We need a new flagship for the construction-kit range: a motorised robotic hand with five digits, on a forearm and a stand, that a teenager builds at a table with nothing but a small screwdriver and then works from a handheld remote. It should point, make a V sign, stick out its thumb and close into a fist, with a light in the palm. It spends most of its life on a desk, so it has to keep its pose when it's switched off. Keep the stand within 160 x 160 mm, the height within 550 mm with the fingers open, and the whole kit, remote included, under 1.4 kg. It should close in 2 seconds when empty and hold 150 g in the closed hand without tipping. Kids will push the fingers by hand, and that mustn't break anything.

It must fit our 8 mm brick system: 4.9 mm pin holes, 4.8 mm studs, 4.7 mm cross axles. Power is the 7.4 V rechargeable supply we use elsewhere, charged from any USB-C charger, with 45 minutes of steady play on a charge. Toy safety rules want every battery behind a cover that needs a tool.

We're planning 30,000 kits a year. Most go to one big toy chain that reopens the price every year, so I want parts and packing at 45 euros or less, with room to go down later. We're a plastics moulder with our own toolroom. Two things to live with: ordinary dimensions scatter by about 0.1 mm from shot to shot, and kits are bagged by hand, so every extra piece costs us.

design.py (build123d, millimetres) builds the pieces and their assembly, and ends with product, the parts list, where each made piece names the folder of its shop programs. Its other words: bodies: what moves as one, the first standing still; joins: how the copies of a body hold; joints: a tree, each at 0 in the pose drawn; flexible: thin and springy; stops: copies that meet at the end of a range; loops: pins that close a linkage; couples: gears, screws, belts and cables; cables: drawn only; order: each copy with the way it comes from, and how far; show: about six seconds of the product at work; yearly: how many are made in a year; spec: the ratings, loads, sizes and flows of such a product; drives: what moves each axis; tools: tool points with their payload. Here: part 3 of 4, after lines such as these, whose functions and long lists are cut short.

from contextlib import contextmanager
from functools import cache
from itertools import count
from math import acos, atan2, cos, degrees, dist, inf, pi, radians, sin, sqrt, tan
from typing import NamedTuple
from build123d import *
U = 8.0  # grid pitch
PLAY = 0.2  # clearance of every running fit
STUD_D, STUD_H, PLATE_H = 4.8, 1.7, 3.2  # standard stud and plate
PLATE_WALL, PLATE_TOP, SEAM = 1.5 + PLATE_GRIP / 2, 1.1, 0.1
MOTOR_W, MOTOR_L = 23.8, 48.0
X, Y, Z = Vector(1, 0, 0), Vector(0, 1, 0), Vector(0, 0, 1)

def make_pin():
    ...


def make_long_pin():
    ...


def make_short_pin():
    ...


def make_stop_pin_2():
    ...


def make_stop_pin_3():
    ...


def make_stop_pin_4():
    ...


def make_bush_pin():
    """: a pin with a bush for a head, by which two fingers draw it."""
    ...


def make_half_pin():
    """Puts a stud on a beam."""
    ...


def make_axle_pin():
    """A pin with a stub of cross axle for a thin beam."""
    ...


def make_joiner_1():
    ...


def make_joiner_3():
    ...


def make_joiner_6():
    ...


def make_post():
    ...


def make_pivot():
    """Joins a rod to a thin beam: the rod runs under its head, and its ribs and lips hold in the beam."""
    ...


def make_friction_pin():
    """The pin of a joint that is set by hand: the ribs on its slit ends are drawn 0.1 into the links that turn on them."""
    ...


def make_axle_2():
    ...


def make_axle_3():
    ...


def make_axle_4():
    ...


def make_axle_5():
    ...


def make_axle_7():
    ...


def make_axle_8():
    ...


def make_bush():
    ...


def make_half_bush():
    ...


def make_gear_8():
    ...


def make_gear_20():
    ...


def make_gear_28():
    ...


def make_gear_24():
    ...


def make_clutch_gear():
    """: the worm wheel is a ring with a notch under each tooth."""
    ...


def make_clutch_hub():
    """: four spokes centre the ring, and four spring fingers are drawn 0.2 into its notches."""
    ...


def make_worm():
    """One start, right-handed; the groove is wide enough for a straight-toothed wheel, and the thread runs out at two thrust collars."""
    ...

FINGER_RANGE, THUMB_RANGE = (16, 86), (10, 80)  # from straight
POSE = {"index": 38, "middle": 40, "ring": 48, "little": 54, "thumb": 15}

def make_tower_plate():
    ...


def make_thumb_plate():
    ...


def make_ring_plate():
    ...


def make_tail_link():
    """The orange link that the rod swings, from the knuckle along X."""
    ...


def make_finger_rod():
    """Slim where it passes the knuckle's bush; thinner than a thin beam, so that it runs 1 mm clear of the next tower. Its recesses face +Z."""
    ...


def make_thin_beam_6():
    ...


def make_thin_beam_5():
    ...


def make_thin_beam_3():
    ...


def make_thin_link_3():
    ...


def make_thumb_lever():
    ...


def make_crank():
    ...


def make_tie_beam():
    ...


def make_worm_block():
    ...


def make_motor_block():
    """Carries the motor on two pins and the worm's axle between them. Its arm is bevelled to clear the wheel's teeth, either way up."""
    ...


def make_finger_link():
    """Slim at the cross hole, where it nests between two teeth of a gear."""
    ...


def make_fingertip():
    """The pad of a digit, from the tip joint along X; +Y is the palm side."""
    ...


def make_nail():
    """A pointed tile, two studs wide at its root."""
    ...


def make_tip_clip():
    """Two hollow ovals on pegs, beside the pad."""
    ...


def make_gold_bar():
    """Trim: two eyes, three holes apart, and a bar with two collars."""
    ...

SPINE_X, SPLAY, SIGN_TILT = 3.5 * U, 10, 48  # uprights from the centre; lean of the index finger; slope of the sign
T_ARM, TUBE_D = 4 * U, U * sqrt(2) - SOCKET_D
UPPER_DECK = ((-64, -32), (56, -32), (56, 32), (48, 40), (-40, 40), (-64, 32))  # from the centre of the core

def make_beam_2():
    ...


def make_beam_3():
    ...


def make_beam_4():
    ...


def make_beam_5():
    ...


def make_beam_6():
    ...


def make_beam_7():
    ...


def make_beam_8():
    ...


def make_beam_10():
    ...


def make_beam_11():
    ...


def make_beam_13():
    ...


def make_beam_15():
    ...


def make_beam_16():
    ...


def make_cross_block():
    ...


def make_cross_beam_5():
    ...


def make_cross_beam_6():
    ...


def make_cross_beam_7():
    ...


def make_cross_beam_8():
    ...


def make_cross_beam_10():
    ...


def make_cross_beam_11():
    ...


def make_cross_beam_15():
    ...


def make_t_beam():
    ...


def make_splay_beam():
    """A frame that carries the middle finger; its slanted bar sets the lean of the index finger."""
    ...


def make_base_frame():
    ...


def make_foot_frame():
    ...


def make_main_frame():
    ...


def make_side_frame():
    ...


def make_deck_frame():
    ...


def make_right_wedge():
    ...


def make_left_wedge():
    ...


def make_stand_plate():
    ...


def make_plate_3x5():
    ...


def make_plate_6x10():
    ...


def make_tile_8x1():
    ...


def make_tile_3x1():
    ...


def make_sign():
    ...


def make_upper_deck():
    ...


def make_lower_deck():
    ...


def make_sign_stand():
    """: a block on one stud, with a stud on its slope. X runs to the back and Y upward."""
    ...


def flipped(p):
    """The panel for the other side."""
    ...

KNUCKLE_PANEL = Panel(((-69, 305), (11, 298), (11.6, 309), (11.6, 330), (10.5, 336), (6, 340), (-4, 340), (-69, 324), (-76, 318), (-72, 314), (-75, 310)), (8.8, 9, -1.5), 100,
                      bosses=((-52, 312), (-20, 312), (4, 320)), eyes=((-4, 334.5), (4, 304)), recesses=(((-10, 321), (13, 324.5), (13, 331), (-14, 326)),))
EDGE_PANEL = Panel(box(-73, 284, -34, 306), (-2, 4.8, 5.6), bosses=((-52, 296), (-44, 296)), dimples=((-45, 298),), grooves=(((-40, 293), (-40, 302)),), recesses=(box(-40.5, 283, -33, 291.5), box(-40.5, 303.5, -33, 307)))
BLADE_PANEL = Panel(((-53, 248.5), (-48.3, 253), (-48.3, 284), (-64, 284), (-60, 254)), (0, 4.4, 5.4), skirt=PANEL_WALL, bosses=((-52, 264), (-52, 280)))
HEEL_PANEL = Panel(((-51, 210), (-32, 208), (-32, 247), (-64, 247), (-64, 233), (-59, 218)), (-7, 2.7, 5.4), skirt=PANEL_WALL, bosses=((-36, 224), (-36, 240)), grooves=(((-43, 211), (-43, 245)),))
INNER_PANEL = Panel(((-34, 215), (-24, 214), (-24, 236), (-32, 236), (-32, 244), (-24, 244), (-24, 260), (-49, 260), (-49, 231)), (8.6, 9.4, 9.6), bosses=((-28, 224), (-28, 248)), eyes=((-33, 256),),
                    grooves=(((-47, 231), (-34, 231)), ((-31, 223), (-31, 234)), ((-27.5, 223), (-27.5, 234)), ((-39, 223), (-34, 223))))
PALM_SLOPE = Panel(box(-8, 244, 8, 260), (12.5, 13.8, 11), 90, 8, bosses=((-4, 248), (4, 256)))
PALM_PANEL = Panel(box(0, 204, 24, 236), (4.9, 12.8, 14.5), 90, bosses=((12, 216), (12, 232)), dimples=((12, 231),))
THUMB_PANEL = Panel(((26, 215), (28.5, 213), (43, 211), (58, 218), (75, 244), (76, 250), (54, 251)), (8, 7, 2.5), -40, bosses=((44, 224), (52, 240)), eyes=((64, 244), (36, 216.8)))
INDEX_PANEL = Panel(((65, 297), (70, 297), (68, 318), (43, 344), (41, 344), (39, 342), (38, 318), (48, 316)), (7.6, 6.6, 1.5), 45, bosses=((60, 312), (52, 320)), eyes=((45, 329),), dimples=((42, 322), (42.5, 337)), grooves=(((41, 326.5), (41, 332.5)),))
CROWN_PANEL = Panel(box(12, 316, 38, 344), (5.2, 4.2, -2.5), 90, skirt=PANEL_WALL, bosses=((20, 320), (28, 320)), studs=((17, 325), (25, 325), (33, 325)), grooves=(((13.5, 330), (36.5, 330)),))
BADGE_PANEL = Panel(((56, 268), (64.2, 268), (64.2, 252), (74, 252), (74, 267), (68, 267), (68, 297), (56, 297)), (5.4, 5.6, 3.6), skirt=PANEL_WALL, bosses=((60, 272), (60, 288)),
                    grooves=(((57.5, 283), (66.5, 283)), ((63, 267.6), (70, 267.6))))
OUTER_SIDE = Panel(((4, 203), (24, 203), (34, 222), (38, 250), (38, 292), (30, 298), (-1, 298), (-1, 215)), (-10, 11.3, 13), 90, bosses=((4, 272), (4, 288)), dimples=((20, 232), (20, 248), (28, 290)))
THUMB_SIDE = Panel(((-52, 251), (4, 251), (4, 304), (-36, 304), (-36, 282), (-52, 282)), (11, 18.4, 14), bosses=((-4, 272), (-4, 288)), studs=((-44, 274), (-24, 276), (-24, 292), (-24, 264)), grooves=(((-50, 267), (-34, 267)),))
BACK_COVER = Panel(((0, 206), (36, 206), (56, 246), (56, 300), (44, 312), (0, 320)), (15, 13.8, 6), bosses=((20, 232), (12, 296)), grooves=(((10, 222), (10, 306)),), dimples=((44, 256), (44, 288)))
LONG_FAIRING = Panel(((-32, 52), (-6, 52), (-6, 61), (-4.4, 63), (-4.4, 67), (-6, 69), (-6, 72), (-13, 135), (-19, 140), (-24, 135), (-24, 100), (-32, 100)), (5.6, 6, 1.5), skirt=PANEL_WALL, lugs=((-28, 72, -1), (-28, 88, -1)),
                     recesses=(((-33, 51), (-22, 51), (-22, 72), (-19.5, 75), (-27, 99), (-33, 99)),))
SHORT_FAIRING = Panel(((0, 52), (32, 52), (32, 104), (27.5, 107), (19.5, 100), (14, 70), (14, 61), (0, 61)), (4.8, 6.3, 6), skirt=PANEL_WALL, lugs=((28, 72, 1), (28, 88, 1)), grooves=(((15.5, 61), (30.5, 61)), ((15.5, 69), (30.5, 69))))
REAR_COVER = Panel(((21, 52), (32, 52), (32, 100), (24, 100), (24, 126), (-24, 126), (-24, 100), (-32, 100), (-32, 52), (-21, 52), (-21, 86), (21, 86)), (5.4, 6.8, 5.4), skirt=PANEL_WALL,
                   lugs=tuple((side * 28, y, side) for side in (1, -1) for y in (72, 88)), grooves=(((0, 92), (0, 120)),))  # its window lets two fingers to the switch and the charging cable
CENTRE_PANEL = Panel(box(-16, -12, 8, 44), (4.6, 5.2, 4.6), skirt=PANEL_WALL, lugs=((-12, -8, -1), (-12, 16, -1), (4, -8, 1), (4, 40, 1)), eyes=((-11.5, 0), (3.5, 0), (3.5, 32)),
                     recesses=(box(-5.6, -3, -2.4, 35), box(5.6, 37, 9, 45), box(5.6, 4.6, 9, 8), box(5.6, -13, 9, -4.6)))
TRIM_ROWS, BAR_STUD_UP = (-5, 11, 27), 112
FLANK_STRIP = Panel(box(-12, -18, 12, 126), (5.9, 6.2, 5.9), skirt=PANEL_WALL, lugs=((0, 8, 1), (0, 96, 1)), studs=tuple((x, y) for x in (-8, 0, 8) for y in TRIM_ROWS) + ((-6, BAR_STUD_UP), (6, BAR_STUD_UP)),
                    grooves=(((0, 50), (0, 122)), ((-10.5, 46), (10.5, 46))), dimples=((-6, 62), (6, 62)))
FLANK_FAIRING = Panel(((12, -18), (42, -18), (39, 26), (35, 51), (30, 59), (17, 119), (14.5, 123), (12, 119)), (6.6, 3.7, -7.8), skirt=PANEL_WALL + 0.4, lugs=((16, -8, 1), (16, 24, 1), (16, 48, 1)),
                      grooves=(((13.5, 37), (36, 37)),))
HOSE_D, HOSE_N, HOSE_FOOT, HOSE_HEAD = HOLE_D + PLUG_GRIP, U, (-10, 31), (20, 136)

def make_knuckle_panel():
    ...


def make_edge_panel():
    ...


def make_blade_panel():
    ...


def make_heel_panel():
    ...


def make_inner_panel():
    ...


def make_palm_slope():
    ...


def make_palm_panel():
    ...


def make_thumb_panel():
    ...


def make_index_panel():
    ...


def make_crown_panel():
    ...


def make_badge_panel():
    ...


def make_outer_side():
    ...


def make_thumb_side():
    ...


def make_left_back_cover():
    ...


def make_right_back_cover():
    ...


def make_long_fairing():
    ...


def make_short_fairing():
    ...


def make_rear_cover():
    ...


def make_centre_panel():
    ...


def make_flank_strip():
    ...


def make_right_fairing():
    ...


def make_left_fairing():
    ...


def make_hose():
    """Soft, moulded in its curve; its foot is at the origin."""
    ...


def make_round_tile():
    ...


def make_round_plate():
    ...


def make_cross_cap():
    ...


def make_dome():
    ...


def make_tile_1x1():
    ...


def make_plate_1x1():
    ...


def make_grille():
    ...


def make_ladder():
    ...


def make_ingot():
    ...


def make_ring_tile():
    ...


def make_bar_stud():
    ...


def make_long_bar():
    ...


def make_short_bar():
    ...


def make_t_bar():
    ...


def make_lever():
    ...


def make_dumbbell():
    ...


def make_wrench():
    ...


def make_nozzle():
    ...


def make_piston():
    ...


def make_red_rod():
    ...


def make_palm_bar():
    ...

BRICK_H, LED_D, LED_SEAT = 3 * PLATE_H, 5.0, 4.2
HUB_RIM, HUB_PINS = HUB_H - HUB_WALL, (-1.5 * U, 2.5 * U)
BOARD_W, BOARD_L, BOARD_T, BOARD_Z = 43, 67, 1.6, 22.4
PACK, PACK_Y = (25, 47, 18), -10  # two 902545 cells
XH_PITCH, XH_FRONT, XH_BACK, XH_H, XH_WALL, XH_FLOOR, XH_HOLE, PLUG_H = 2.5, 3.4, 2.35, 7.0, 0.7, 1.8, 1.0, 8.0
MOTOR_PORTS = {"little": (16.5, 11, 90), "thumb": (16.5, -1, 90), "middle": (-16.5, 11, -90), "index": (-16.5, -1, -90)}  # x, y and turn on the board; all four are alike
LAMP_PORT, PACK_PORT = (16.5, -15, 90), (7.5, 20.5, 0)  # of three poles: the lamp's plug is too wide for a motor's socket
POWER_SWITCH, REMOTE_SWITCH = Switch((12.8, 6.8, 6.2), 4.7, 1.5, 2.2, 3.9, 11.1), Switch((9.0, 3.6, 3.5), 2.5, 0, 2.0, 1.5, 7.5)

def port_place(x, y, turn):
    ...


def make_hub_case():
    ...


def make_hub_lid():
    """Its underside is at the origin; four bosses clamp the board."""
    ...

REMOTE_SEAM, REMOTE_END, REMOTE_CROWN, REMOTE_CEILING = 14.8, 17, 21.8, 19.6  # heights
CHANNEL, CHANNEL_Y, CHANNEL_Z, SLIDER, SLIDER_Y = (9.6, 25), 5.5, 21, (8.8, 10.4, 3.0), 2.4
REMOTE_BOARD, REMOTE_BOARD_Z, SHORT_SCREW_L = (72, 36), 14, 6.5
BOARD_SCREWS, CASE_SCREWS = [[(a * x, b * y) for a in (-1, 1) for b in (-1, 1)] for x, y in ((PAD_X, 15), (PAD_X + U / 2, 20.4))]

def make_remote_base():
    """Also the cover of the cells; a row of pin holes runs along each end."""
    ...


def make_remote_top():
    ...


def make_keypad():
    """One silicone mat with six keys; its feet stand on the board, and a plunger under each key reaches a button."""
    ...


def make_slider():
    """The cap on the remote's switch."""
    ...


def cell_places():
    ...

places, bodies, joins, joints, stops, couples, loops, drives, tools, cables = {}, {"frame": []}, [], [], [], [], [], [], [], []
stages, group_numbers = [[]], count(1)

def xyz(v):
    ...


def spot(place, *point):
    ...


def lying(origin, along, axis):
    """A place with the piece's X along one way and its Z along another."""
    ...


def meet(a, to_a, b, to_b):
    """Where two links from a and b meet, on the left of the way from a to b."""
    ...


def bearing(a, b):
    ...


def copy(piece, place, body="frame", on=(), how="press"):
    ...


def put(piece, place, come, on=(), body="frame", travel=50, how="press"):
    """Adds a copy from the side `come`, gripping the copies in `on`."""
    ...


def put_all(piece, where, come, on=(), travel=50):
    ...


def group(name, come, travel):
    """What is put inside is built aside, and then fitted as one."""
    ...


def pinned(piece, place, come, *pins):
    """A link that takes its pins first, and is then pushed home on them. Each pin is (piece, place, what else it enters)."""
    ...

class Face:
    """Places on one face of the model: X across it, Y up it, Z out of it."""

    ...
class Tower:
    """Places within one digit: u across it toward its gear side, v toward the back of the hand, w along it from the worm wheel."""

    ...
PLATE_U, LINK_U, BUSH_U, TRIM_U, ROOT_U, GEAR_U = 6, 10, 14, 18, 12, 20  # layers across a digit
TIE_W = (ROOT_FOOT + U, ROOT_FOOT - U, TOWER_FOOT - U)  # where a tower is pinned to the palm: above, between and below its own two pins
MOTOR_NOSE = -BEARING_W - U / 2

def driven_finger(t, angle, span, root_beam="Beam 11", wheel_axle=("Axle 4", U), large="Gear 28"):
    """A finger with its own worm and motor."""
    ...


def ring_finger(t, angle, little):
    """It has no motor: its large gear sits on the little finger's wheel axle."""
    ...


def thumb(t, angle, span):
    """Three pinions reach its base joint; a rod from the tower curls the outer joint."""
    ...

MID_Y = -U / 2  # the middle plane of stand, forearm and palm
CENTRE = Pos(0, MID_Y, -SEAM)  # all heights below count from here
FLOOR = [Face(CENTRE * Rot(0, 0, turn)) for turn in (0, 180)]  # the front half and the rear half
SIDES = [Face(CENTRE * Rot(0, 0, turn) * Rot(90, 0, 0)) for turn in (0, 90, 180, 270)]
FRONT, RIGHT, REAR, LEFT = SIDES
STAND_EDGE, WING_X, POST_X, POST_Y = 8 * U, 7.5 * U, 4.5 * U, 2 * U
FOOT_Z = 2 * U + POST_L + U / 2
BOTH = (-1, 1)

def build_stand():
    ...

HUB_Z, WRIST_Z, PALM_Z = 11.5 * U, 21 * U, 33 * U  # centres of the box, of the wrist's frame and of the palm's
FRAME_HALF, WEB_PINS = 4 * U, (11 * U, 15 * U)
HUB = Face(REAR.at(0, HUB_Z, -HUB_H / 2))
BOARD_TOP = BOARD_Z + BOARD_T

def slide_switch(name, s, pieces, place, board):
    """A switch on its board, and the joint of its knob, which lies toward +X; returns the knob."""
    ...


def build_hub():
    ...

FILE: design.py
def build_spine():
    """Laid up from the front, each layer onto pins that stand in the one before; returns the uprights and the splices by (face, side), the frames, the front ties and the thumb's pin."""
    posts, splices, lower, upper, foot_of, head_of = {}, {}, {}, {}, WRIST_Z - FRAME_HALF, WRIST_Z + FRAME_HALF
    through = lambda piece, side, heights, *on: FRONT.pins(piece, [(side * SPINE_X, z) for z in heights], 2.5 * U if piece.endswith("4") else 1.5 * U, on)
    low, in_wrist, in_palm = FRONT.put("Beam 8", -SPINE_X, foot_of, 2 * U), [], []
    for side in BOTH:
        tie = through("Blue stop pin 4", side, [foot_of], low)
        post = posts[FRONT, side] = FRONT.behind("Cross beam 15", side * SPINE_X, FOOT_Z, U, tie, 90)
        top, web = tie + through("Blue stop pin 3", side, [WRIST_Z - 2 * U], post), through("Stop pin 3", side, WEB_PINS, post)
        FRONT.behind("Beam 11", side * SPINE_X, FOOT_Z + U, 0, web, 90)
        lower[side], in_wrist = top + web, in_wrist + top
    wrist = FRONT.behind("Main frame", 0, WRIST_Z, 0, in_wrist)
    with group("splices", FRONT.out, 40):
        high = FRONT.put("Beam 10", -POST_X, head_of, 2 * U)
        for side in BOTH:
            tie = through("Blue stop pin 4", side, [head_of], high, wrist)
            splice = splices[FRONT, side] = FRONT.behind("Cross beam 11", side * SPINE_X, WRIST_Z, U, tie, 90)
            foot, web = tie + through("Blue stop pin 3", side, [WRIST_Z + 2 * U], splice, wrist), through("Blue stop pin 3", side, [head_of + 2 * U], splice)
            FRONT.behind("Beam 3", side * SPINE_X, head_of + U, 0, web, 90)
            top = through("Blue stop pin 3", side, [PALM_Z - 2 * U] + [PALM_Z - FRAME_HALF] * (side < 0), splice)
            upper[side], in_palm = foot + web + top, in_palm + top
    palm = FRONT.behind("Main frame", 0, PALM_Z, 0, in_palm)
    for side in BOTH:
        posts[REAR, -side] = REAR.put("Cross beam 15", -side * SPINE_X, FOOT_Z, U, lower[side], 90)
        splices[REAR, -side] = REAR.put("Cross beam 11", -side * SPINE_X, WRIST_Z, U, upper[side], 90)
    thumb_pin = REAR.pins("Blue stop pin 4", [(-SPINE_X, PALM_Z - FRAME_HALF)], 1.5 * U, [splices[REAR, -1], palm, splices[FRONT, 1]])
    return posts, splices, wrist, palm, (low, high), thumb_pin


def build_skeleton(foot):
    """Returns the uprights and the splices by (face, side), what the palm is built on, and the board's sockets."""
    with group("spine", Z, 20):
        posts, splices, wrist, palm, (low, high), thumb_pin = build_spine()
    for f in (FRONT, REAR):
        for side in BOTH:
            f.pins("Blue stop pin 2", [(side * SPINE_X, FOOT_Z)], POST_Y + U / 2, [foot, posts[f, side]])
        sill = put("Cross beam 10", f.at(-POST_X, FOOT_Z + U, POST_Y), Z, put_all("Pin", [f.at(side * 2.5 * U, FOOT_Z + U / 2, POST_Y) * Rot(90, 0, 0) for side in BOTH], Z, [foot]), travel=20)
        f.pins("Blue half pin", [(side * SPINE_X, FOOT_Z + U) for side in BOTH], POST_Y + U / 2, [sill])
    case, sockets = build_hub()
    box_foot, box_head = (HUB_Z + y for y in HUB_PINS)
    brace_head = box_foot + 2 * FRAME_HALF
    for side in BOTH:
        put("Stop pin 2", FRONT.edgewise(side * 4 * U, box_head, U, side), X * side, [posts[FRONT, side], case])
    for side in BOTH:
        come, layers = X * side, {U: (FRONT, side), -U: (REAR, -side)}
        at = lambda x, z, depth: FRONT.edgewise(side * x * U, z, depth, side)
        with group("brace", come, 30):
            brace = put("Side frame", FRONT.edgewise(side * POST_X, box_foot + FRAME_HALF, along=Z), come)
            put("Stop pin 3", at(5, box_foot, U), come, [brace, posts[layers[U]], case])
            put("Stop pin 2", at(5, box_foot, -U), come, [brace, posts[layers[-U]]])
            heads = {depth: put("Stop pin 3", at(5, brace_head, depth), come, [brace, posts[key]]) for depth, key in layers.items()}
        for depth, (f, its_side) in layers.items():  # four fishplates carry the hand across the gap between the uprights and the splices
            pins = [heads[depth], put("Stop pin 2", at(4, WRIST_Z + U, depth), come, [splices[f, its_side]])]
            stages[-1].append({"put": [copy("Beam 5", FRONT.edgewise(side * 2.5 * U, brace_head, depth), on=pins)], "path": [xyz(-1.5 * U * come), xyz(5 * U * f.out)]})
    for z, piece, start in ((WRIST_Z - FRAME_HALF, "Beam 8", -SPINE_X), (WRIST_Z + FRAME_HALF, "Beam 10", -POST_X)):  # the upper one traps the leads
        with group("rear tie", REAR.out, 40):
            tie = REAR.put(piece, start, z, 2 * U)
            for side in BOTH:
                REAR.behind("Joiner 1", side * 2.5 * U, z, U, REAR.pins("Stop pin 3", [(side * 2.5 * U, z)], 2.5 * U, [tie, wrist]))
    backing = REAR.put("Main frame", 0, PALM_Z + 3 * U, U, REAR.pins("Pin", [(side * SPINE_X, PALM_Z + y) for side in BOTH for y in (-U, 3 * U)], U / 2, [palm]))
    FRONT.pins("Blue half pin", [(-POST_X, WRIST_Z + FRAME_HALF)], 2.5 * U, [high])
    studs = [FRONT.pins("Half pin", [(side * 2.5 * U, WRIST_Z + way * FRAME_HALF) for side in BOTH], 2.5 * U, [on]) for way, on in zip(BOTH, (low, high))]
    back = [FRONT.put("Plate 6x10", -3 * U, WRIST_Z - 5.5 * U, 2.5 * U, studs[0] + studs[1])]
    level = 2.5 * U + PLATE_H
    for z in (136, 152, 168):
        FRONT.stack(4, z, level, back, "Blue grille", turn=90)
    for x, turn in ((-4, 276), (12, 275)):
        FRONT.stack(x, 184, level, back, "Black round plate", "Red rod", turn=turn)
    FRONT.stack(4, 192, level, back, "Black round plate", "Grey ladder", turn=90)
    for z in (192, 200):
        FRONT.stack(-4, z, level, back, "Dark round plate")
    FRONT.stack(12, 192, level, back, "Blue round plate")
    FRONT.stack(20, 184, level, back, "Red bar stud", turn=270)
    return posts, splices, (palm, backing, thumb_pin), sockets


# ---------------------------------------------------------------- the palm and its digits
TOWER_DEPTH, DECK_DEPTH = 2 * U, 5.5 * U  # in front of the middle plane
TOP_ROW, THUMB_Z = PALM_Z + FRAME_HALF, PALM_Z - FRAME_HALF
ROWS = (PALM_Z, PALM_Z + 2 * U, TOP_ROW)  # the beams that carry the fingers
LITTLE_X, RING_X, MIDDLE_X, INDEX_X, THUMB_X, OUTER_X = -44, -12, 24, 60, 52, -52
CORE, FLAP_Z = (8, 284), 26 * U
DECK = Face(FRONT.at(0, 0, DECK_DEPTH + PLATE_H))
upright = lambda x, z: CENTRE * Pos(x, -TOWER_DEPTH, z)
TOWERS = {
    "little": Tower("little", upright(LITTLE_X, ROWS[1] - TIE_W[1]), -1, (1,), -1),
    "ring": Tower("ring", upright(RING_X, ROWS[1] - TIE_W[1]), brace=True),
    "middle": Tower("middle", upright(MIDDLE_X, TOP_ROW - TIE_W[1]), 1, (1, -1), brace=True, off_grid=True),
    "index": Tower("index", upright(INDEX_X, TOP_ROW) * Rot(0, SPLAY, 0) * Pos(0, 0, -TIE_W[1]), 1, (1, -1), -1, True),
    "thumb": Tower("thumb", upright(THUMB_X, THUMB_Z) * lying((0, 0, 0), -Z, X), clip=-1),
}


def build_palm(palm, backing, thumb_pin):
    little, ring, middle, index, thumb_tower = TOWERS.values()
    seam, face, riggers = U / 2, 1.5 * U, {}
    in_palm = lambda piece, z, *xs: FRONT.pins(piece, [(x, z) for x in xs], seam, [palm])
    long = [in_palm("Long pin", z, -SPINE_X)[0] for z in ROWS[:2]]
    rows = [FRONT.put(piece, OUTER_X, z, U, [pin_] + in_palm("Pin", z, SPINE_X)) for piece, z, pin_ in zip(("Beam 15", "Beam 13"), ROWS, long)]
    rows.append(FRONT.put("Beam 8", OUTER_X, TOP_ROW, U, in_palm("Pin", TOP_ROW, -SPINE_X, -U / 2)))
    stay = FRONT.pins("Long pin", [(SPINE_X, TOP_ROW + 2 * U)], -seam, [backing])
    FRONT.put("Joiner 1", SPINE_X, TOP_ROW + 2 * U, 0, stay)
    splay = FRONT.put("Splay beam", INDEX_X, TOP_ROW, U, stay + in_palm("Pin", TOP_ROW, SPINE_X - U, SPINE_X))
    bar = FRONT.put("Beam 6", U - SPINE_X, THUMB_Z, U, in_palm("Pin", THUMB_Z, -1.5 * U, U / 2))
    with group("outer rigger", REAR.out, 40):
        rigger = riggers[OUTER_X] = FRONT.put("Cross beam 11", OUTER_X, THUMB_Z, 0, turn=90)
        put("Cross beam 5", FRONT.at(OUTER_X + U, THUMB_Z, 0, 90), X, FRONT.cross_pins("Stop pin 2", OUTER_X - U / 2, (THUMB_Z + U, THUMB_Z + 3 * U), [rigger], -1))
        for z, row in zip(ROWS, rows):
            FRONT.pins("Pin", [(OUTER_X, z)], seam, [rigger, row])
    with group("index rigger", REAR.out, 40):
        rigger = riggers[INDEX_X] = FRONT.put("Cross beam 5", INDEX_X, PALM_Z, 0, turn=90)
        FRONT.pins("Pin", [(INDEX_X, ROWS[0])], seam, [rigger, rows[0]])
        index_pin = FRONT.pins("Long pin", [(INDEX_X, TOP_ROW)], seam, [rigger, splay])
    on_rows = lambda x, heights=ROWS: [FRONT.pins("Pin", [(x, z)], face, [row])[0] for z, row in zip(heights, rows)]
    on_tie = lambda t, ws, on, u=0: put_all("Pin", [t.root * Pos(u, U / 2, w) * Rot(90, 0, 0) for w in ws], FRONT.out, [on])
    seats = {"little": on_rows(LITTLE_X), "ring": on_rows(RING_X), "middle": on_tie(middle, TIE_W[:2], splay, GEAR_U) + on_tie(middle, TIE_W[2:], rows[1], GEAR_U),
             "index": index_pin + on_tie(index, TIE_W[::2], splay), "thumb": thumb_pin + on_tie(thumb_tower, TIE_W[1:], bar)}
    with group("thumb", FRONT.out, 60):
        thumb(thumb_tower, POSE["thumb"], THUMB_RANGE)
    with group("little and ring fingers", FRONT.out, 60):
        driven_finger(little, POSE["little"], FINGER_RANGE, wheel_axle=("Axle 8", -U), large="White gear 28")
        with group("ring finger", X, 40):
            ring_finger(ring, POSE["ring"], little)
    with group("middle finger", FRONT.out, 60):
        driven_finger(middle, POSE["middle"], FINGER_RANGE, root_beam="Beam 13")
    with group("index finger", FRONT.out, 60):
        driven_finger(index, POSE["index"], FINGER_RANGE)
    joins.extend([TOWERS[name].tie, pin_, "press"] for name, pins in seats.items() for pin_ in pins)
    pins = []
    for x, held in ((-SPINE_X, long), (U / 2, on_rows(U / 2, ROWS[:2]))):
        for z, pin_ in zip(ROWS, held):
            pins += FRONT.pins("Pin", [(x, z)], DECK_DEPTH - U, [FRONT.put("Joiner 3", x, z, 3 * U, [pin_])])
    carrier = FRONT.put("Deck frame", -1.5 * U, PALM_Z + U, DECK_DEPTH - U / 2, pins)
    studs = FRONT.pins("Half pin", [(x, z) for x in (-SPINE_X, U / 2) for z in (PALM_Z - U, PALM_Z + U, TOP_ROW)], DECK_DEPTH, [carrier])
    with group("deck and lamp", FRONT.out, 40):  # the LED comes on its lead from behind, through the deck
        upper = FRONT.put("Upper deck", *CORE, DECK_DEPTH, studs)
        brick = DECK.put("Lamp brick", *CORE, 0, [upper])
        DECK.behind("LED", *CORE, LED_SEAT, [brick])
    studs = FRONT.pins("Half pin", [(x, PALM_Z - 2 * U) for x in (-SPINE_X, -1.5 * U, U / 2)], DECK_DEPTH, [carrier])
    with group("deck and flap", FRONT.out, 40):
        flap = put("Cross beam 6", FRONT.at(THUMB_X, FLAP_Z, DECK_DEPTH - U / 2, 180) * Rot(90, 0, 0), FRONT.out)
        lower = FRONT.put("Lower deck", *CORE, DECK_DEPTH, studs + FRONT.pins("Half pin", [(x, FLAP_Z) for x in (1.5 * U, 2.5 * U)], DECK_DEPTH, [flap]))
    return [upper], [lower], brick, riggers


RISER = "Black round plate"
DECK_TRIM = (  # x, z, turn and the pieces from the deck upward
    (-28, 296, 0, "Gold tile"), (-20, 296, 0, "Gold tile"), (-28, 288, 90, RISER, "Red bar stud"), (-20, 288, 90, RISER, "Red bar stud"),
    (-28, 280, 0, "Blue ladder"), (-28, 272, 0, "Blue ladder"), (-36, 280, 0, RISER, "Nozzle"), (-44, 272, 0, "Blue round plate", "Orange cap"),
    (-28, 264, 0, RISER, "Red dome"), (-20, 264, 0, RISER, "Red dome"),
    (20, 304, 0, "Blue round tile"), (28, 312, 0, "Grey round tile"), (36, 296, 90, "Grey grille"), (36, 312, 0, "Black bar stud"),
    (48, 284, 0, "Ring tile"), (44, 272, 0, "Dark grille"),
    (36, 264, 0, "Ingot"), (28, 264, 66, "Blue round plate", "Red lever"), (52, 264, 0, RISER, "Silver dome"), (60, 256, 90, RISER, "White ladder"),
    (28, 256, 0, "Orange round plate", "Orange cap"), (36, 256, 0, "Blue round plate", "Blue dome"), (44, 256, 0, RISER, "Tan plate"), (52, 256, 0, "Blue dome"),
    (28, 240, 90, "Grey grille"), (28, 224, 90, "Grey grille"), (36, 240, 270, "Wrench"), (4, 304, 0, "Blue round plate"),
    (36, 216, 0, "Blue round plate"), (-28, 208, 0, RISER, "White cap"),
)
TALL_TRIM = (
    (-44, 264, 180, RISER, "Blue round plate", "T bar"), (20, 312, 0, RISER, "Binoculars"), (44, 248, 330, RISER, RISER, "Binoculars"),
    (44, 296, 250, RISER, "Piston"), (52, 296, 250, RISER, "Piston"),
)

def dress_palm(palm, upper, lower, brick, riggers):
    def set_out(table):
        for x, z, turn, *pieces in table:
            DECK.stack(x, z, 0, upper if z > CORE[1] + UPPER_DECK[0][1] else lower, *pieces, turn=turn)

    set_out(DECK_TRIM)
    for x, z, turn in ((-16, 260, 0), (-8, 268, 90)):
        DECK.put("Tile 3x1", x, z, 0, upper, turn)
    for piece, p, on in (("Edge panel", EDGE_PANEL, upper), ("Heel panel", HEEL_PANEL, lower), ("Badge panel", BADGE_PANEL, upper), ("Thumb panel", THUMB_PANEL, lower),
                         ("Knuckle panel", KNUCKLE_PANEL, upper), ("Index panel", INDEX_PANEL, upper), ("Blade panel", BLADE_PANEL, upper)):
        DECK.panel(piece, p, on)
    for shift in (-2 * U, 0, 2 * U):
        DECK.panel("Palm slope", PALM_SLOPE, upper + lower, shift)
    for shift in (-3 * U, 0):
        DECK.panel("Palm panel", PALM_PANEL, lower, shift)
    inner, (eye,) = DECK.panel("Inner panel", INNER_PANEL, lower), INNER_PANEL.eyes
    DECK.stack(-28, 240, 0, lower, RISER, RISER, "Palm bar")
    crown = DECK.panel("Crown panel", CROWN_PANEL, upper)
    for point, piece, turn in zip(CROWN_PANEL.studs, ("Wrench", "Black lever"), (140, 88)):
        DECK.put(piece, *point, CROWN_PANEL.seat(point), [crown], turn)
    set_out(TALL_TRIM)
    seat = DECK.at(*eye, INNER_PANEL.seat(eye) + SEAM, 117)
    put("Grey thin beam 3", seat * Pos(-U, 0, U / 4), DECK.out, [put("Grey short pin", seat * Rot(180, 0, 0), DECK.out, [inner])])
    DECK.put("Lens", *CORE, BRICK_H + STUD_H, [DECK.put("Dish", *CORE, BRICK_H, [brick])])
    for piece, p, f, x in (("Outer side", OUTER_SIDE, LEFT, OUTER_X), ("Thumb side", THUMB_SIDE, RIGHT, INDEX_X)):
        f = Face(f.at(-MID_Y if x > 0 else MID_Y, 0, abs(x) + U / 2))
        cover = f.panel(piece, p, f.pins("Half pin", p.bosses, 0, [riggers[x]]))
        for point, trim_piece, turn in zip(p.studs, ("Short bar", "Nozzle", "Blue bar stud", "Gold bar stud"), (270, 0, 0, 0)):
            f.put(trim_piece, *point, p.seat(point), [cover], turn)
    back = Face(REAR.at(0, 0, U / 2))
    for piece, p in (("Left back cover", BACK_COVER), ("Right back cover", flipped(BACK_COVER))):
        back.panel(piece, p, back.pins("Half pin", p.bosses, 0, [palm]))


# ---------------------------------------------------------------- the forearm's armour: an apron in front and behind, a flank on each side
APRON_FOOT, APRON_TOP, APRON_STAY = (U + T_ARM, 7 * U), 17 * U, (U, 24 * U)  # (out, up) of its hinge; along it; where its stay starts
FLANK_FOOT, FLANK_TOP, FLANK_STAY = (SPINE_X + T_ARM, 8 * U), 14 * U, (SPINE_X, WRIST_Z)
APRON_STAY_L, FLANK_STAY_L = 3 * U, 2 * U


def leaning(f, foot, top, stay, length):
    """The face of a wall that a stay holds at a lean, and the stay's angle."""
    end = meet(stay, length, foot, top)
    return Face(f.at(0, foot[1], foot[0]) * Rot(90 - bearing(foot, end), 0, 0)), bearing(stay, end)


def stay_place(f, x, start, angle):
    return f.edgewise(x, start[1], start[0], along=Z * cos(radians(angle)) + Y * sin(radians(angle)))


def flank_core(f, posts, splices, edges):
    """`edges` names the uprights behind its left and its right edge. It is pushed on with the links of its left edge; those of the right follow."""
    wall, angle = leaning(f, FLANK_FOOT, FLANK_TOP, FLANK_STAY, FLANK_STAY_L)

    def links(side, rail, edge):
        come, x = f.across * side, side * 2.5 * U
        in_rail = lambda up: ("Blue stop pin 2", wall.edgewise(x, up, way=side), [rail])
        pinned("T beam", stay_place(f, side * 2 * U, (SPINE_X, FLANK_FOOT[1]), 0), come, in_rail(0), *[("Stop pin 2", f.edgewise(x, FLANK_FOOT[1] + way * U, SPINE_X, side), [posts[edge]]) for way in BOTH])
        pinned("Orange beam 3", stay_place(f, side * 2 * U, FLANK_STAY, angle), come, in_rail(FLANK_TOP), ("Stop pin 2", f.edgewise(x, FLANK_STAY[1], SPINE_X, side), [splices[edge]]))

    with group("flank", -f.across, 70):
        right = put("Beam 16", wall.edgewise(U, -U), wall.across)
        in_web, in_strip = (wall.cross_pins("Stop pin 3", 1.5 * U, ys, [right], 1) for ys in ((4 * U, 10 * U), [y for _, y, _ in FLANK_STRIP.lugs]))
        put("Beam 10", wall.edgewise(0, 2 * U), -wall.across, in_web)
        strip = put("Flank strip", wall.at(0, 0) * FLANK_STRIP.place, -wall.across, in_strip)
        left = put("Beam 16", wall.edgewise(-U, -U), -wall.across, in_web + in_strip)
        for x, y in FLANK_STRIP.studs:
            pieces = ("Long bar",) if y == BAR_STUD_UP else ("Gold round plate", "Dark round plate") if x else ("Gold bar stud",)
            wall.stack(x, y, FLANK_STRIP.seat((x, y)), [strip], *pieces, turn=270)
        links(-1, left, edges[0])
    links(1, right, edges[1])
    return wall, (left, right)


def apron(f, arms):
    """The rear one has two bush pins at its top, their heads inward above the cover. With these drawn it swings down on its foot pins, and bares the plugs and the control box's screws."""
    wall, _ = leaning(f, APRON_FOOT, APRON_TOP, APRON_STAY, APRON_STAY_L)
    covers = {1: ("Short fairing", SHORT_FAIRING), -1: ("Long fairing", LONG_FAIRING)} if f is FRONT else dict.fromkeys(BOTH, ("Rear cover", REAR_COVER))
    with group("apron", wall.out, 40):
        centre, held = wall.panel("Centre panel", CENTRE_PANEL), {}
        for side, (cover_piece, p) in sorted(covers.items(), reverse=True):
            come = wall.across * side
            beam_ = lambda piece, x, y, on=(): put(piece, wall.edgewise(side * x * U, y * U), -come, on)
            pins = lambda piece, x, ys, *on: wall.cross_pins(piece, side * x * U, [y * U for y in ys], on, side)
            with group("inner beam", come, 30):
                inner = beam_("Cross beam 7", 2.5, -1)
                in_centre = pins("Stop pin 3" if side > 0 else "Stop pin 2", 3, [y / U for _, y, s in CENTRE_PANEL.lugs if s == side], inner, centre)
                if side > 0:
                    beam_("White beam 7", 1.5, -1, in_centre)
            with group("apron's edge", come, 70):
                cheek = beam_("White beam 3", 5.5, 0)
                in_outer = pins("Blue stop pin 4", 6, [1], cheek, inner) + pins("Blue stop pin 3", 6, [2], cheek)
                rail = beam_("Orange beam 15", 4.5, 1, in_outer)
                in_bar, in_top = pins("Blue stop pin 3", 5, [6], rail), pins("Blue stop pin 2", 5, [13, 15], rail)
                in_cover = pins("Blue stop pin 2", 5, [y / U for _, y, s in p.lugs if s == side], rail)
                outer, top = beam_("Cross beam 6", 3.5, 0, in_outer), beam_("White cross beam 5", 3.5, 13, in_top)
                beam_("Joiner 1", 3.5, 6, in_bar)
                if side > 0:
                    bar = beam_("Joiner 6", 0, 6)
                if side > 0 or f is FRONT:
                    cover = put(cover_piece, wall.at(0, 0) * p.place, -come, travel=70)
                joins.extend([pin_, on, "press"] for on, its_pins in ((bar, in_bar), (cover, in_cover)) for pin_ in its_pins)
            held[side] = [cheek, outer], [top], inner
        for side, ((_, outer), (top,), inner) in held.items():
            wall.put("Thin link 3", side * SPINE_X, 14 * U, 0.75 * U, wall.pins("Axle pin", [(side * SPINE_X, y * U) for y in (14, 16)], U / 2, [top]), 90)
            for y, piece in ((3, "Black bar stud"), (4, "Grey grille"), (5, "Black bar stud")):
                wall.put(piece, side * SPINE_X, y * U, U / 2, wall.pins("Half pin", [(side * SPINE_X, y * U)], U / 2, [outer]), 90 - 90 * side)
            wall.put("Dumbbell", side * 2.5 * U, 4 * U, U / 2, wall.pins("Half pin", [(side * 2.5 * U, 4 * U)], U / 2, [inner]), 270)
        if f is FRONT:
            hose = put("Hose", wall.at(*HOSE_FOOT, HOSE_N), wall.up, [centre], travel=8)
            held[1][1].append(put("Cross block", wall.edgewise(*HOSE_HEAD, along=Z), wall.up, [hose]))
    for side in BOTH:
        (low, high, _), (arm, stay) = held[side], arms[f, side]
        wall.cross_pins("Blue stop pin 3", side * 6 * U, [0], low + [arm], side)
        if f is FRONT:
            wall.cross_pins("Blue stop pin 3" if side > 0 else "Blue stop pin 2", side * 5 * U, [APRON_TOP], high + [stay], side)
        else:
            put("Bush pin", wall.edgewise(side * 3 * U, APRON_TOP, way=-side), -side * wall.across, high + [stay], travel=18)


def build_forearm(posts, splices):
    arms = {}
    for (f, side), post in posts.items():
        come, (_, angle) = f.across * side, leaning(f, APRON_FOOT, APRON_TOP, APRON_STAY, APRON_STAY_L)
        at = lambda z: f.edgewise(side * 5 * U, z, U, side)
        arms[f, side] = (pinned("White T beam", stay_place(f, side * POST_X, (U, APRON_FOOT[1]), 0), come, *[("Stop pin 2", at(APRON_FOOT[1] + way * U), [post]) for way in BOTH]),
                         pinned("Beam 4", stay_place(f, side * POST_X, APRON_STAY, angle), come, ("Blue stop pin 2", at(APRON_STAY[1]), [splices[f, side]])))
    flanks = [flank_core(f, posts, splices, ((a, 1), (b, -1))) for f, a, b in ((RIGHT, FRONT, REAR), (LEFT, REAR, FRONT))]
    for f in (FRONT, REAR):
        apron(f, arms)
    for wall, rails in flanks:
        for side, rail, piece, p in zip(BOTH, rails, ("Left fairing", "Right fairing"), (flipped(FLANK_FAIRING), FLANK_FAIRING)):
            pinned(piece, wall.at(0, 0) * p.place, wall.across * side, *[("White stop pin 2", wall.edgewise(side * 2.5 * U, y, way=side), [rail]) for _, y, _ in p.lugs])


# ---------------------------------------------------------------- the leads
LEAD_D = 1.4
LEAD_WAYS = {  # from the motor or the lamp to the back of the palm: x, y, z and heading
    "little": (((-36, -36, 246), X), ((-16, -20, 250), Y), ((-12, -4, 249), Y)),
    "thumb": (((-24, -28, 234), Y), ((-19, -17, 243), Y), ((-14, -4, 243), Y)),
    "middle": (((19, -26, 257), Y), ((14, -4, 250), Y)),
    "index": (((42, -34, 251), -X), ((15, -20, 248), Y), ((12, -4, 246), Y)),
    "lamp": (((9, -36, 284), Y), ((9, -14, 288), Y), ((9, -4, 280), -Z), ((9, -4, 252), -Z)),
}


def lead(*through):
    cables.append({"d": LEAD_D, "finish": "black rubber", "through": [["frame", xyz(point), xyz(way)] for point, way in through]})


def wire_up(sockets):
    for (name, port), socket_ in zip((*MOTOR_PORTS.items(), ("lamp", LAMP_PORT)), sockets):
        seat = HUB.at(0, 0, BOARD_TOP) * port_place(*port)
        put("Lamp plug" if name == "lamp" else "Plug", seat, HUB.out, [socket_], travel=12)
        end, way = Vector(spot(seat, 0, 0, XH_FLOOR + PLUG_H)), LEAD_WAYS[name]
        start = (spot(DECK.at(*CORE, LED_SEAT - 4), 1, 0, 0), Y) if name == "lamp" else (TOWERS[name].on_worm(MOTOR_NOSE - MOTOR_L - SEAM).position, -TOWERS[name].up)
        x, _, z = way[-1][0]
        lane = -port[0] + {"thumb": 2, "index": 2, "lamp": -2}.get(name, 0)
        lead(start, *way, ((x, 5, z - 9), -Z), ((x, 5, 204), -Z), ((lane, 21, 150), -Z), ((lane, 21, end.Z + 8), -Z), (end, -Y))
    plug = HUB.at(0, 0, BOARD_Z) * port_place(*PACK_PORT)
    lead((spot(HUB.place, -8, PACK_Y + PACK[1] / 2, 6), HUB.up), (spot(HUB.place, 0, PACK_PORT[1], 6), HUB.across), (spot(plug, 0, 0, -XH_FLOOR - PLUG_H), HUB.out))


# ---------------------------------------------------------------- the remote, lying beside the hand
REMOTE = Face(Pos(-190, 280))


def build_remote():
    """Built into its top, from below."""
    upside_down = lambda points, z: [REMOTE.at(x, y, z) * Rot(180, 0, 0) for x, y in points]
    with group("remote", Z, 40):
        REMOTE.put("Remote top", 0, 0)
        REMOTE.behind("Keypad", 0, 0)
        with group("fitted board", -Z, 30):
            board, switch = REMOTE.put("Remote board", 0, 0, REMOTE_BOARD_Z), REMOTE.at(0, SLIDER_Y, REMOTE_BOARD_Z + BOARD_T, -90)
            knob = slide_switch("remote switch", REMOTE_SWITCH, ("Remote switch", "Remote switch knob"), switch, board)
            put("Cell holder", REMOTE.at(0, 0, REMOTE_BOARD_Z), -Z, [board], how="solder")
        put_all("Short screw", upside_down(BOARD_SCREWS, REMOTE_BOARD_Z), -Z)
        put("Slider", REMOTE.at(0, SLIDER_Y - REMOTE_SWITCH.throw / 2, CHANNEL_Z + PLAY), Z, [knob], "remote switch")
        put_all("Cell", [REMOTE.at(0, 0, REMOTE_BOARD_Z) * place for place in cell_places()], -Z)
        REMOTE.behind("Remote base", 0, 0)
        put_all("Short screw", upside_down(CASE_SCREWS, REMOTE_SEAM - 2), -Z)


def build():
    posts, splices, carriers, sockets = build_skeleton(build_stand())
    dress_palm(carriers[0], *build_palm(*carriers))
    wire_up(sockets)
    build_forearm(posts, splices)
    build_remote()


build()

# ---------------------------------------------------------------- the kit
BLACK, DARK, GREY, WHITE, ORANGE, RED = (f"{c} plastic" for c in ("#1c1c1e", "#45464a", "#9b9ea1", "#f3f3f1", "#ea8419", "#b81c1c"))
BLUE, PALE_BLUE, NAVY, TAN, YELLOW, GLOW = (f"{c} plastic" for c in ("#1f55b0", "#7f9fc8", "#16356e", "#d9c48c", "#f6ea66", "#59d2ff"))
GOLD, SILVER, CLEAR = "gold", "chrome", "clear blue"
KIT = {  # name: folder, finish
    "Pin": ("pin", BLACK),
    "Long pin": ("long_pin", BLACK),
    "Short pin": ("short_pin", BLACK),
    "Stop pin 2": ("stop_pin_2", BLACK),
    "Stop pin 3": ("stop_pin_3", BLACK),
    "Axle pin": ("axle_pin", BLACK),
    "Friction pin": ("friction_pin", BLACK),
    "Half pin": ("half_pin", BLACK),
    "Axle 2": ("axle_2", BLACK),
    "Axle 3": ("axle_3", BLACK),
    "Axle 4": ("axle_4", BLACK),
    "Axle 5": ("axle_5", BLACK),
    "Axle 8": ("axle_8", BLACK),
    "Half bush": ("half_bush", BLACK),
    "Gear 8": ("gear_8", BLACK),
    "Gear 28": ("gear_28", BLACK),
    "Black gear 20": ("gear_20", BLACK),
    "Worm": ("worm", BLACK),
    "Tower plate": ("tower_plate", BLACK),
    "Thumb plate": ("thumb_plate", BLACK),
    "Ring plate": ("ring_plate", BLACK),
    "Finger rod": ("finger_rod", BLACK),
    "Thin beam 6": ("thin_beam_6", BLACK),
    "Thin beam 3": ("thin_beam_3", BLACK),
    "Thumb lever": ("thumb_lever", BLACK),
    "Crank": ("crank", BLACK),
    "Tie beam": ("tie_beam", BLACK),
    "Worm block": ("worm_block", BLACK),
    "Motor block": ("motor_block", BLACK),
    "Finger link": ("finger_link", BLACK),
    "Joiner 3": ("joiner_3", BLACK),
    "Post": ("post", BLACK),
    "Beam 3": ("beam_3", BLACK),
    "Beam 4": ("beam_4", BLACK),
    "Beam 5": ("beam_5", BLACK),
    "Beam 8": ("beam_8", BLACK),
    "Beam 10": ("beam_10", BLACK),
    "Beam 15": ("beam_15", BLACK),
    "Cross beam 5": ("cross_beam_5", BLACK),
    "Cross beam 8": ("cross_beam_8", BLACK),
    "Cross beam 10": ("cross_beam_10", BLACK),
    "Cross beam 11": ("cross_beam_11", BLACK),
    "Cross beam 15": ("cross_beam_15", BLACK),
    "T beam": ("t_beam", BLACK),
    "Splay beam": ("splay_beam", BLACK),
    "Base frame": ("base_frame", BLACK),
    "Foot frame": ("foot_frame", BLACK),
    "Main frame": ("main_frame", BLACK),
    "Side frame": ("side_frame", BLACK),
    "Deck frame": ("deck_frame", BLACK),
    "Right wedge": ("right_wedge", BLACK),
    "Left wedge": ("left_wedge", BLACK),
    "Stand plate": ("stand_plate", BLACK),
    "Plate 3x5": ("plate_3x5", BLACK),
    "Plate 6x10": ("plate_6x10", BLACK),
    "Tile 8x1": ("tile_8x1", BLACK),
    "Tile 3x1": ("tile_3x1", BLACK),
    "Sign stand": ("sign_stand", BLACK),
    "Upper deck": ("upper_deck", BLACK),
    "Lower deck": ("lower_deck", BLACK),
    "Black round plate": ("round_plate", BLACK),
    "Black bar stud": ("bar_stud", BLACK),
    "Black lever": ("lever", BLACK),
    "Long bar": ("long_bar", BLACK),
    "Beam 2": ("beam_2", DARK),
    "Dark beam 4": ("beam_4", DARK),
    "Beam 6": ("beam_6", DARK),
    "Beam 11": ("beam_11", DARK),
    "Beam 13": ("beam_13", DARK),
    "Beam 16": ("beam_16", DARK),
    "Dark round plate": ("round_plate", DARK),
    "Dark grille": ("grille", DARK),
    "Piston": ("piston", DARK),
    "Wrench": ("wrench", DARK),
    "Dumbbell": ("dumbbell", DARK),
    "Hub case": ("hub_case", DARK),
    "Hub lid": ("hub_lid", DARK),
    "Bush pin": ("bush_pin", DARK),
    "Clutch hub": ("clutch_hub", DARK),
    "Gear 20": ("gear_20", GREY),
    "Gear 24": ("gear_24", GREY),
    "Clutch gear": ("clutch_gear", GREY),
    "Bush": ("bush", GREY),
    "Grey half bush": ("half_bush", GREY),
    "Grey short pin": ("short_pin", GREY),
    "Grey thin beam 3": ("thin_beam_3", GREY),
    "Cross block": ("cross_block", GREY),
    "Palm slope": ("palm_slope", GREY),
    "Grey ladder": ("ladder", GREY),
    "Grey grille": ("grille", GREY),
    "Grey round tile": ("round_tile", GREY),
    "Short bar": ("short_bar", GREY),
    "Hose": ("hose", GREY),
    "White gear 28": ("gear_28", WHITE),
    "White stop pin 2": ("stop_pin_2", WHITE),
    "White beam 3": ("beam_3", WHITE),
    "White cross beam 5": ("cross_beam_5", WHITE),
    "White beam 7": ("beam_7", WHITE),
    "White T beam": ("t_beam", WHITE),
    "Thin link 3": ("thin_link_3", WHITE),
    "Cross beam 6": ("cross_beam_6", WHITE),
    "Cross beam 7": ("cross_beam_7", WHITE),
    "Joiner 1": ("joiner_1", WHITE),
    "Joiner 6": ("joiner_6", WHITE),
    "White ladder": ("ladder", WHITE),
    "White cap": ("cross_cap", WHITE),
    "Palm bar": ("palm_bar", WHITE),
    "Knuckle panel": ("knuckle_panel", WHITE),
    "Edge panel": ("edge_panel", WHITE),
    "Blade panel": ("blade_panel", WHITE),
    "Heel panel": ("heel_panel", WHITE),
    "Inner panel": ("inner_panel", WHITE),
    "Palm panel": ("palm_panel", WHITE),
    "Thumb panel": ("thumb_panel", WHITE),
    "Index panel": ("index_panel", WHITE),
    "Crown panel": ("crown_panel", WHITE),
    "Badge panel": ("badge_panel", WHITE),
    "Outer side": ("outer_side", WHITE),
    "Thumb side": ("thumb_side", WHITE),
    "Left back cover": ("left_back_cover", WHITE),
    "Right back cover": ("right_back_cover", WHITE),
    "Long fairing": ("long_fairing", WHITE),
    "Short fairing": ("short_fairing", WHITE),
    "Rear cover": ("rear_cover", WHITE),
    "Centre panel": ("centre_panel", WHITE),
    "Left fairing": ("left_fairing", WHITE),
    "Right fairing": ("right_fairing", WHITE),
    "Remote top": ("remote_top", WHITE),
    "Remote base": ("remote_base", WHITE),
    "Orange link 5": ("thin_beam_5", ORANGE),
    "Tail link": ("tail_link", ORANGE),
    "Orange beam 3": ("beam_3", ORANGE),
    "Orange beam 15": ("beam_15", ORANGE),
    "Fingertip": ("fingertip", ORANGE),
    "Nail": ("nail", ORANGE),
    "Tip clip": ("tip_clip", ORANGE),
    "Flank strip": ("flank_strip", ORANGE),
    "Orange round plate": ("round_plate", ORANGE),
    "Orange cap": ("cross_cap", ORANGE),
    "Keypad": ("keypad", ORANGE),
    "Slider": ("slider", ORANGE),
    "Red axle 3": ("axle_3", RED),
    "Red axle 4": ("axle_4", RED),
    "Red rod": ("red_rod", RED),
    "Red bar stud": ("bar_stud", RED),
    "Red dome": ("dome", RED),
    "Red lever": ("lever", RED),
    "Axle 7": ("axle_7", BLUE),
    "Blue stop pin 2": ("stop_pin_2", BLUE),
    "Blue stop pin 3": ("stop_pin_3", BLUE),
    "Blue stop pin 4": ("stop_pin_4", BLUE),
    "Blue half pin": ("half_pin", BLUE),
    "Blue round plate": ("round_plate", BLUE),
    "Blue dome": ("dome", BLUE),
    "Blue bar stud": ("bar_stud", BLUE),
    "Blue ladder": ("ladder", PALE_BLUE),
    "Blue round tile": ("round_tile", PALE_BLUE),
    "Blue grille": ("grille", NAVY),
    "Pivot": ("pivot", TAN),
    "Tan plate": ("plate_1x1", TAN),
    "Sign": ("sign", YELLOW),
    "Gold bar": ("gold_bar", GOLD),
    "Gold tile": ("gold_tile", GOLD),
    "Ring tile": ("ring_tile", GOLD),
    "Ingot": ("ingot", GOLD),
    "Gold bar stud": ("gold_bar_stud", GOLD),
    "Gold round plate": ("gold_round_plate", GOLD),
    "Nozzle": ("nozzle", SILVER),
    "T bar": ("t_bar", SILVER),
    "Binoculars": ("binoculars", SILVER),
    "Silver dome": ("silver_dome", SILVER),
    "Dish": ("dish", CLEAR),
    "Lamp brick": ("lamp_brick", GLOW),
    "Lens": ("lens", GLOW),
    "Board": ("board", "green"),
    "Remote board": ("remote_board", "green"),
}


def material(folder):
    """Acetal runs on nylon in every mesh but those between two pinions; pins and axles are acetal, but for the two lengths that the cranks and the thumb's base turn on."""
    if folder in ("axle_3", "axle_4"):  # a push by hand puts up to 41 MPa of shear in them
        return "PA6-GF30"
    if folder in ("gear_8", "gear_28", "worm"):
        return "PA6"
    if folder.startswith(("gear", "clutch", "axle", "pivot")) or "pin" in folder.split("_"):
        return "acetal (POM)"
    return {"hose": "TPE", "keypad": "silicone", "board": "FR4", "remote_board": "FR4"}.get(folder, "ABS")  # dish, lens and lamp brick are of MABS, the clear grade, tinted blue, and pass the light


def copies(name, shape):
    return [place * shape for place in places[name]]


if __name__ == "__main__":
    assembly = Compound(children=[
        *copies("Pin", make_pin()),  # Pin
        *copies("Long pin", make_long_pin()),  # Long pin
        *copies("Short pin", make_short_pin()),  # Short pin
        *copies("Stop pin 2", make_stop_pin_2()),  # Stop pin 2
        *copies("Stop pin 3", make_stop_pin_3()),  # Stop pin 3
        *copies("Axle pin", make_axle_pin()),  # Axle pin
        *copies("Friction pin", make_friction_pin()),  # Friction pin
        *copies("Half pin", make_half_pin()),  # Half pin
        *copies("Axle 2", make_axle_2()),  # Axle 2
        *copies("Axle 3", make_axle_3()),  # Axle 3
        *copies("Axle 4", make_axle_4()),  # Axle 4
        *copies("Axle 5", make_axle_5()),  # Axle 5
        *copies("Axle 8", make_axle_8()),  # Axle 8
        *copies("Half bush", make_half_bush()),  # Half bush
        *copies("Gear 8", make_gear_8()),  # Gear 8
        *copies("Gear 28", make_gear_28()),  # Gear 28
        *copies("Black gear 20", make_gear_20()),  # Black gear 20
        *copies("Worm", make_worm()),  # Worm
        *copies("Tower plate", make_tower_plate()),  # Tower plate
        *copies("Thumb plate", make_thumb_plate()),  # Thumb plate
        *copies("Ring plate", make_ring_plate()),  # Ring plate
        *copies("Finger rod", make_finger_rod()),  # Finger rod
        *copies("Thin beam 6", make_thin_beam_6()),  # Thin beam 6
        *copies("Thin beam 3", make_thin_beam_3()),  # Thin beam 3
        *copies("Thumb lever", make_thumb_lever()),  # Thumb lever
        *copies("Crank", make_crank()),  # Crank
        *copies("Tie beam", make_tie_beam()),  # Tie beam
        *copies("Worm block", make_worm_block()),  # Worm block
        *copies("Motor block", make_motor_block()),  # Motor block
        *copies("Finger link", make_finger_link()),  # Finger link
        *copies("Joiner 3", make_joiner_3()),  # Joiner 3
        *copies("Post", make_post()),  # Post
        *copies("Beam 3", make_beam_3()),  # Beam 3
        *copies("Beam 4", make_beam_4()),  # Beam 4
        *copies("Beam 5", make_beam_5()),  # Beam 5
        *copies("Beam 8", make_beam_8()),  # Beam 8
        *copies("Beam 10", make_beam_10()),  # Beam 10
        *copies("Beam 15", make_beam_15()),  # Beam 15
        *copies("Cross beam 5", make_cross_beam_5()),  # Cross beam 5
        *copies("Cross beam 8", make_cross_beam_8()),  # Cross beam 8
        *copies("Cross beam 10", make_cross_beam_10()),  # Cross beam 10
        *copies("Cross beam 11", make_cross_beam_11()),  # Cross beam 11
        *copies("Cross beam 15", make_cross_beam_15()),  # Cross beam 15
        *copies("T beam", make_t_beam()),  # T beam
        *copies("Splay beam", make_splay_beam()),  # Splay beam
        *copies("Base frame", make_base_frame()),  # Base frame
        *copies("Foot frame", make_foot_frame()),  # Foot frame
        *copies("Main frame", make_main_frame()),  # Main frame
        *copies("Side frame", make_side_frame()),  # Side frame
        *copies("Deck frame", make_deck_frame()),  # Deck frame
        *copies("Right wedge", make_right_wedge()),  # Right wedge
        *copies("Left wedge", make_left_wedge()),  # Left wedge
        *copies("Stand plate", make_stand_plate()),  # Stand plate
        *copies("Plate 3x5", make_plate_3x5()),  # Plate 3x5
        *copies("Plate 6x10", make_plate_6x10()),  # Plate 6x10
        *copies("Tile 8x1", make_tile_8x1()),  # Tile 8x1
        *copies("Tile 3x1", make_tile_3x1()),  # Tile 3x1
        *copies("Sign stand", make_sign_stand()),  # Sign stand
        *copies("Upper deck", make_upper_deck()),  # Upper deck
        *copies("Lower deck", make_lower_deck()),  # Lower deck
        *copies("Black round plate", make_round_plate()),  # Black round plate
        *copies("Black bar stud", make_bar_stud()),  # Black bar stud
        *copies("Black lever", make_lever()),  # Black lever
        *copies("Long bar", make_long_bar()),  # Long bar
        *copies("Beam 2", make_beam_2()),  # Beam 2
        *copies("Dark beam 4", make_beam_4()),  # Dark beam 4
        *copies("Beam 6", make_beam_6()),  # Beam 6
        *copies("Beam 11", make_beam_11()),  # Beam 11
        *copies("Beam 13", make_beam_13()),  # Beam 13
        *copies("Beam 16", make_beam_16()),  # Beam 16
        *copies("Dark round plate", make_round_plate()),  # Dark round plate
        *copies("Dark grille", make_grille()),  # Dark grille
        *copies("Piston", make_piston()),  # Piston
        *copies("Wrench", make_wrench()),  # Wrench
        *copies("Dumbbell", make_dumbbell()),  # Dumbbell
        *copies("Hub case", make_hub_case()),  # Hub case
        *copies("Hub lid", make_hub_lid()),  # Hub lid
        *copies("Bush pin", make_bush_pin()),  # Bush pin
        *copies("Clutch hub", make_clutch_hub()),  # Clutch hub
        *copies("Gear 20", make_gear_20()),  # Gear 20
        *copies("Gear 24", make_gear_24()),  # Gear 24
        *copies("Clutch gear", make_clutch_gear()),  # Clutch gear
        *copies("Bush", make_bush()),  # Bush
        *copies("Grey half bush", make_half_bush()),  # Grey half bush
        *copies("Grey short pin", make_short_pin()),  # Grey short pin
        *copies("Grey thin beam 3", make_thin_beam_3()),  # Grey thin beam 3
        *copies("Cross block", make_cross_block()),  # Cross block
        *copies("Palm slope", make_palm_slope()),  # Palm slope
        *copies("Grey ladder", make_ladder()),  # Grey ladder
        *copies("Grey grille", make_grille()),  # Grey grille
        *copies("Grey round tile", make_round_tile()),  # Grey round tile
        *copies("Short bar", make_short_bar()),  # Short bar
        *copies("Hose", make_hose()),  # Hose
        *copies("White gear 28", make_gear_28()),  # White gear 28
        *copies("White stop pin 2", make_stop_pin_2()),  # White stop pin 2
        *copies("White beam 3", make_beam_3()),  # White beam 3
        *copies("White cross beam 5", make_cross_beam_5()),  # White cross beam 5
        *copies("White beam 7", make_beam_7()),  # White beam 7
        *copies("White T beam", make_t_beam()),  # White T beam
        *copies("Thin link 3", make_thin_link_3()),  # Thin link 3
        *copies("Cross beam 6", make_cross_beam_6()),  # Cross beam 6
        *copies("Cross beam 7", make_cross_beam_7()),  # Cross beam 7
        *copies("Joiner 1", make_joiner_1()),  # Joiner 1
        *copies("Joiner 6", make_joiner_6()),  # Joiner 6
        *copies("White ladder", make_ladder()),  # White ladder
        *copies("White cap", make_cross_cap()),  # White cap
        *copies("Palm bar", make_palm_bar()),  # Palm bar
        *copies("Knuckle panel", make_knuckle_panel()),  # Knuckle panel
        *copies("Edge panel", make_edge_panel()),  # Edge panel
        *copies("Blade panel", make_blade_panel()),  # Blade panel
        *copies("Heel panel", make_heel_panel()),  # Heel panel
        *copies("Inner panel", make_inner_panel()),  # Inner panel
        *copies("Palm panel", make_palm_panel()),  # Palm panel
        *copies("Thumb panel", make_thumb_panel()),  # Thumb panel
        *copies("Index panel", make_index_panel()),  # Index panel
        *copies("Crown panel", make_crown_panel()),  # Crown panel
        *copies("Badge panel", make_badge_panel()),  # Badge panel
        *copies("Outer side", make_outer_side()),  # Outer side
        *copies("Thumb side", make_thumb_side()),  # Thumb side
        *copies("Left back cover", make_left_back_cover()),  # Left back cover
        *copies("Right back cover", make_right_back_cover()),  # Right back cover
        *copies("Long fairing", make_long_fairing()),  # Long fairing
        *copies("Short fairing", make_short_fairing()),  # Short fairing
        *copies("Rear cover", make_rear_cover()),  # Rear cover

        *copies("Centre panel", make_centre_panel()),  # Centre panel
        *copies("Left fairing", make_left_fairing()),  # Left fairing
        *copies("Right fairing", make_right_fairing()),  # Right fairing
        *copies("Remote top", make_remote_top()),  # Remote top
        *copies("Remote base", make_remote_base()),  # Remote base
        *copies("Orange link 5", make_thin_beam_5()),  # Orange link 5
        *copies("Tail link", make_tail_link()),  # Tail link
        *copies("Orange beam 3", make_beam_3()),  # Orange beam 3
        *copies("Orange beam 15", make_beam_15()),  # Orange beam 15
        *copies("Fingertip", make_fingertip()),  # Fingertip
        *copies("Nail", make_nail()),  # Nail
        *copies("Tip clip", make_tip_clip()),  # Tip clip
        *copies("Flank strip", make_flank_strip()),  # Flank strip
        *copies("Orange round plate", make_round_plate()),  # Orange round plate
        *copies("Orange cap", make_cross_cap()),  # Orange cap
        *copies("Keypad", make_keypad()),  # Keypad
        *copies("Slider", make_slider()),  # Slider
        *copies("Red axle 3", make_axle_3()),  # Red axle 3
        *copies("Red axle 4", make_axle_4()),  # Red axle 4
        *copies("Red rod", make_red_rod()),  # Red rod
        *copies("Red bar stud", make_bar_stud()),  # Red bar stud
        *copies("Red dome", make_dome()),  # Red dome
        *copies("Red lever", make_lever()),  # Red lever
        *copies("Axle 7", make_axle_7()),  # Axle 7
        *copies("Blue stop pin 2", make_stop_pin_2()),  # Blue stop pin 2
        *copies("Blue stop pin 3", make_stop_pin_3()),  # Blue stop pin 3
        *copies("Blue stop pin 4", make_stop_pin_4()),  # Blue stop pin 4
        *copies("Blue half pin", make_half_pin()),  # Blue half pin
        *copies("Blue round plate", make_round_plate()),  # Blue round plate
        *copies("Blue dome", make_dome()),  # Blue dome
        *copies("Blue bar stud", make_bar_stud()),  # Blue bar stud
        *copies("Blue ladder", make_ladder()),  # Blue ladder
        *copies("Blue round tile", make_round_tile()),  # Blue round tile
        *copies("Blue grille", make_grille()),  # Blue grille
        *copies("Pivot", make_pivot()),  # Pivot
        *copies("Tan plate", make_plate_1x1()),  # Tan plate
        *copies("Sign", make_sign()),  # Sign
        *copies("Gold bar", make_gold_bar()),  # Gold bar
        *copies("Gold tile", make_tile_1x1()),  # Gold tile
        *copies("Ring tile", make_ring_tile()),  # Ring tile
        *copies("Ingot", make_ingot()),  # Ingot
        *copies("Gold bar stud", make_bar_stud()),  # Gold bar stud
        *copies("Gold round plate", make_round_plate()),  # Gold round plate
        *copies("Nozzle", make_nozzle()),  # Nozzle
        *copies("T bar", make_t_bar()),  # T bar
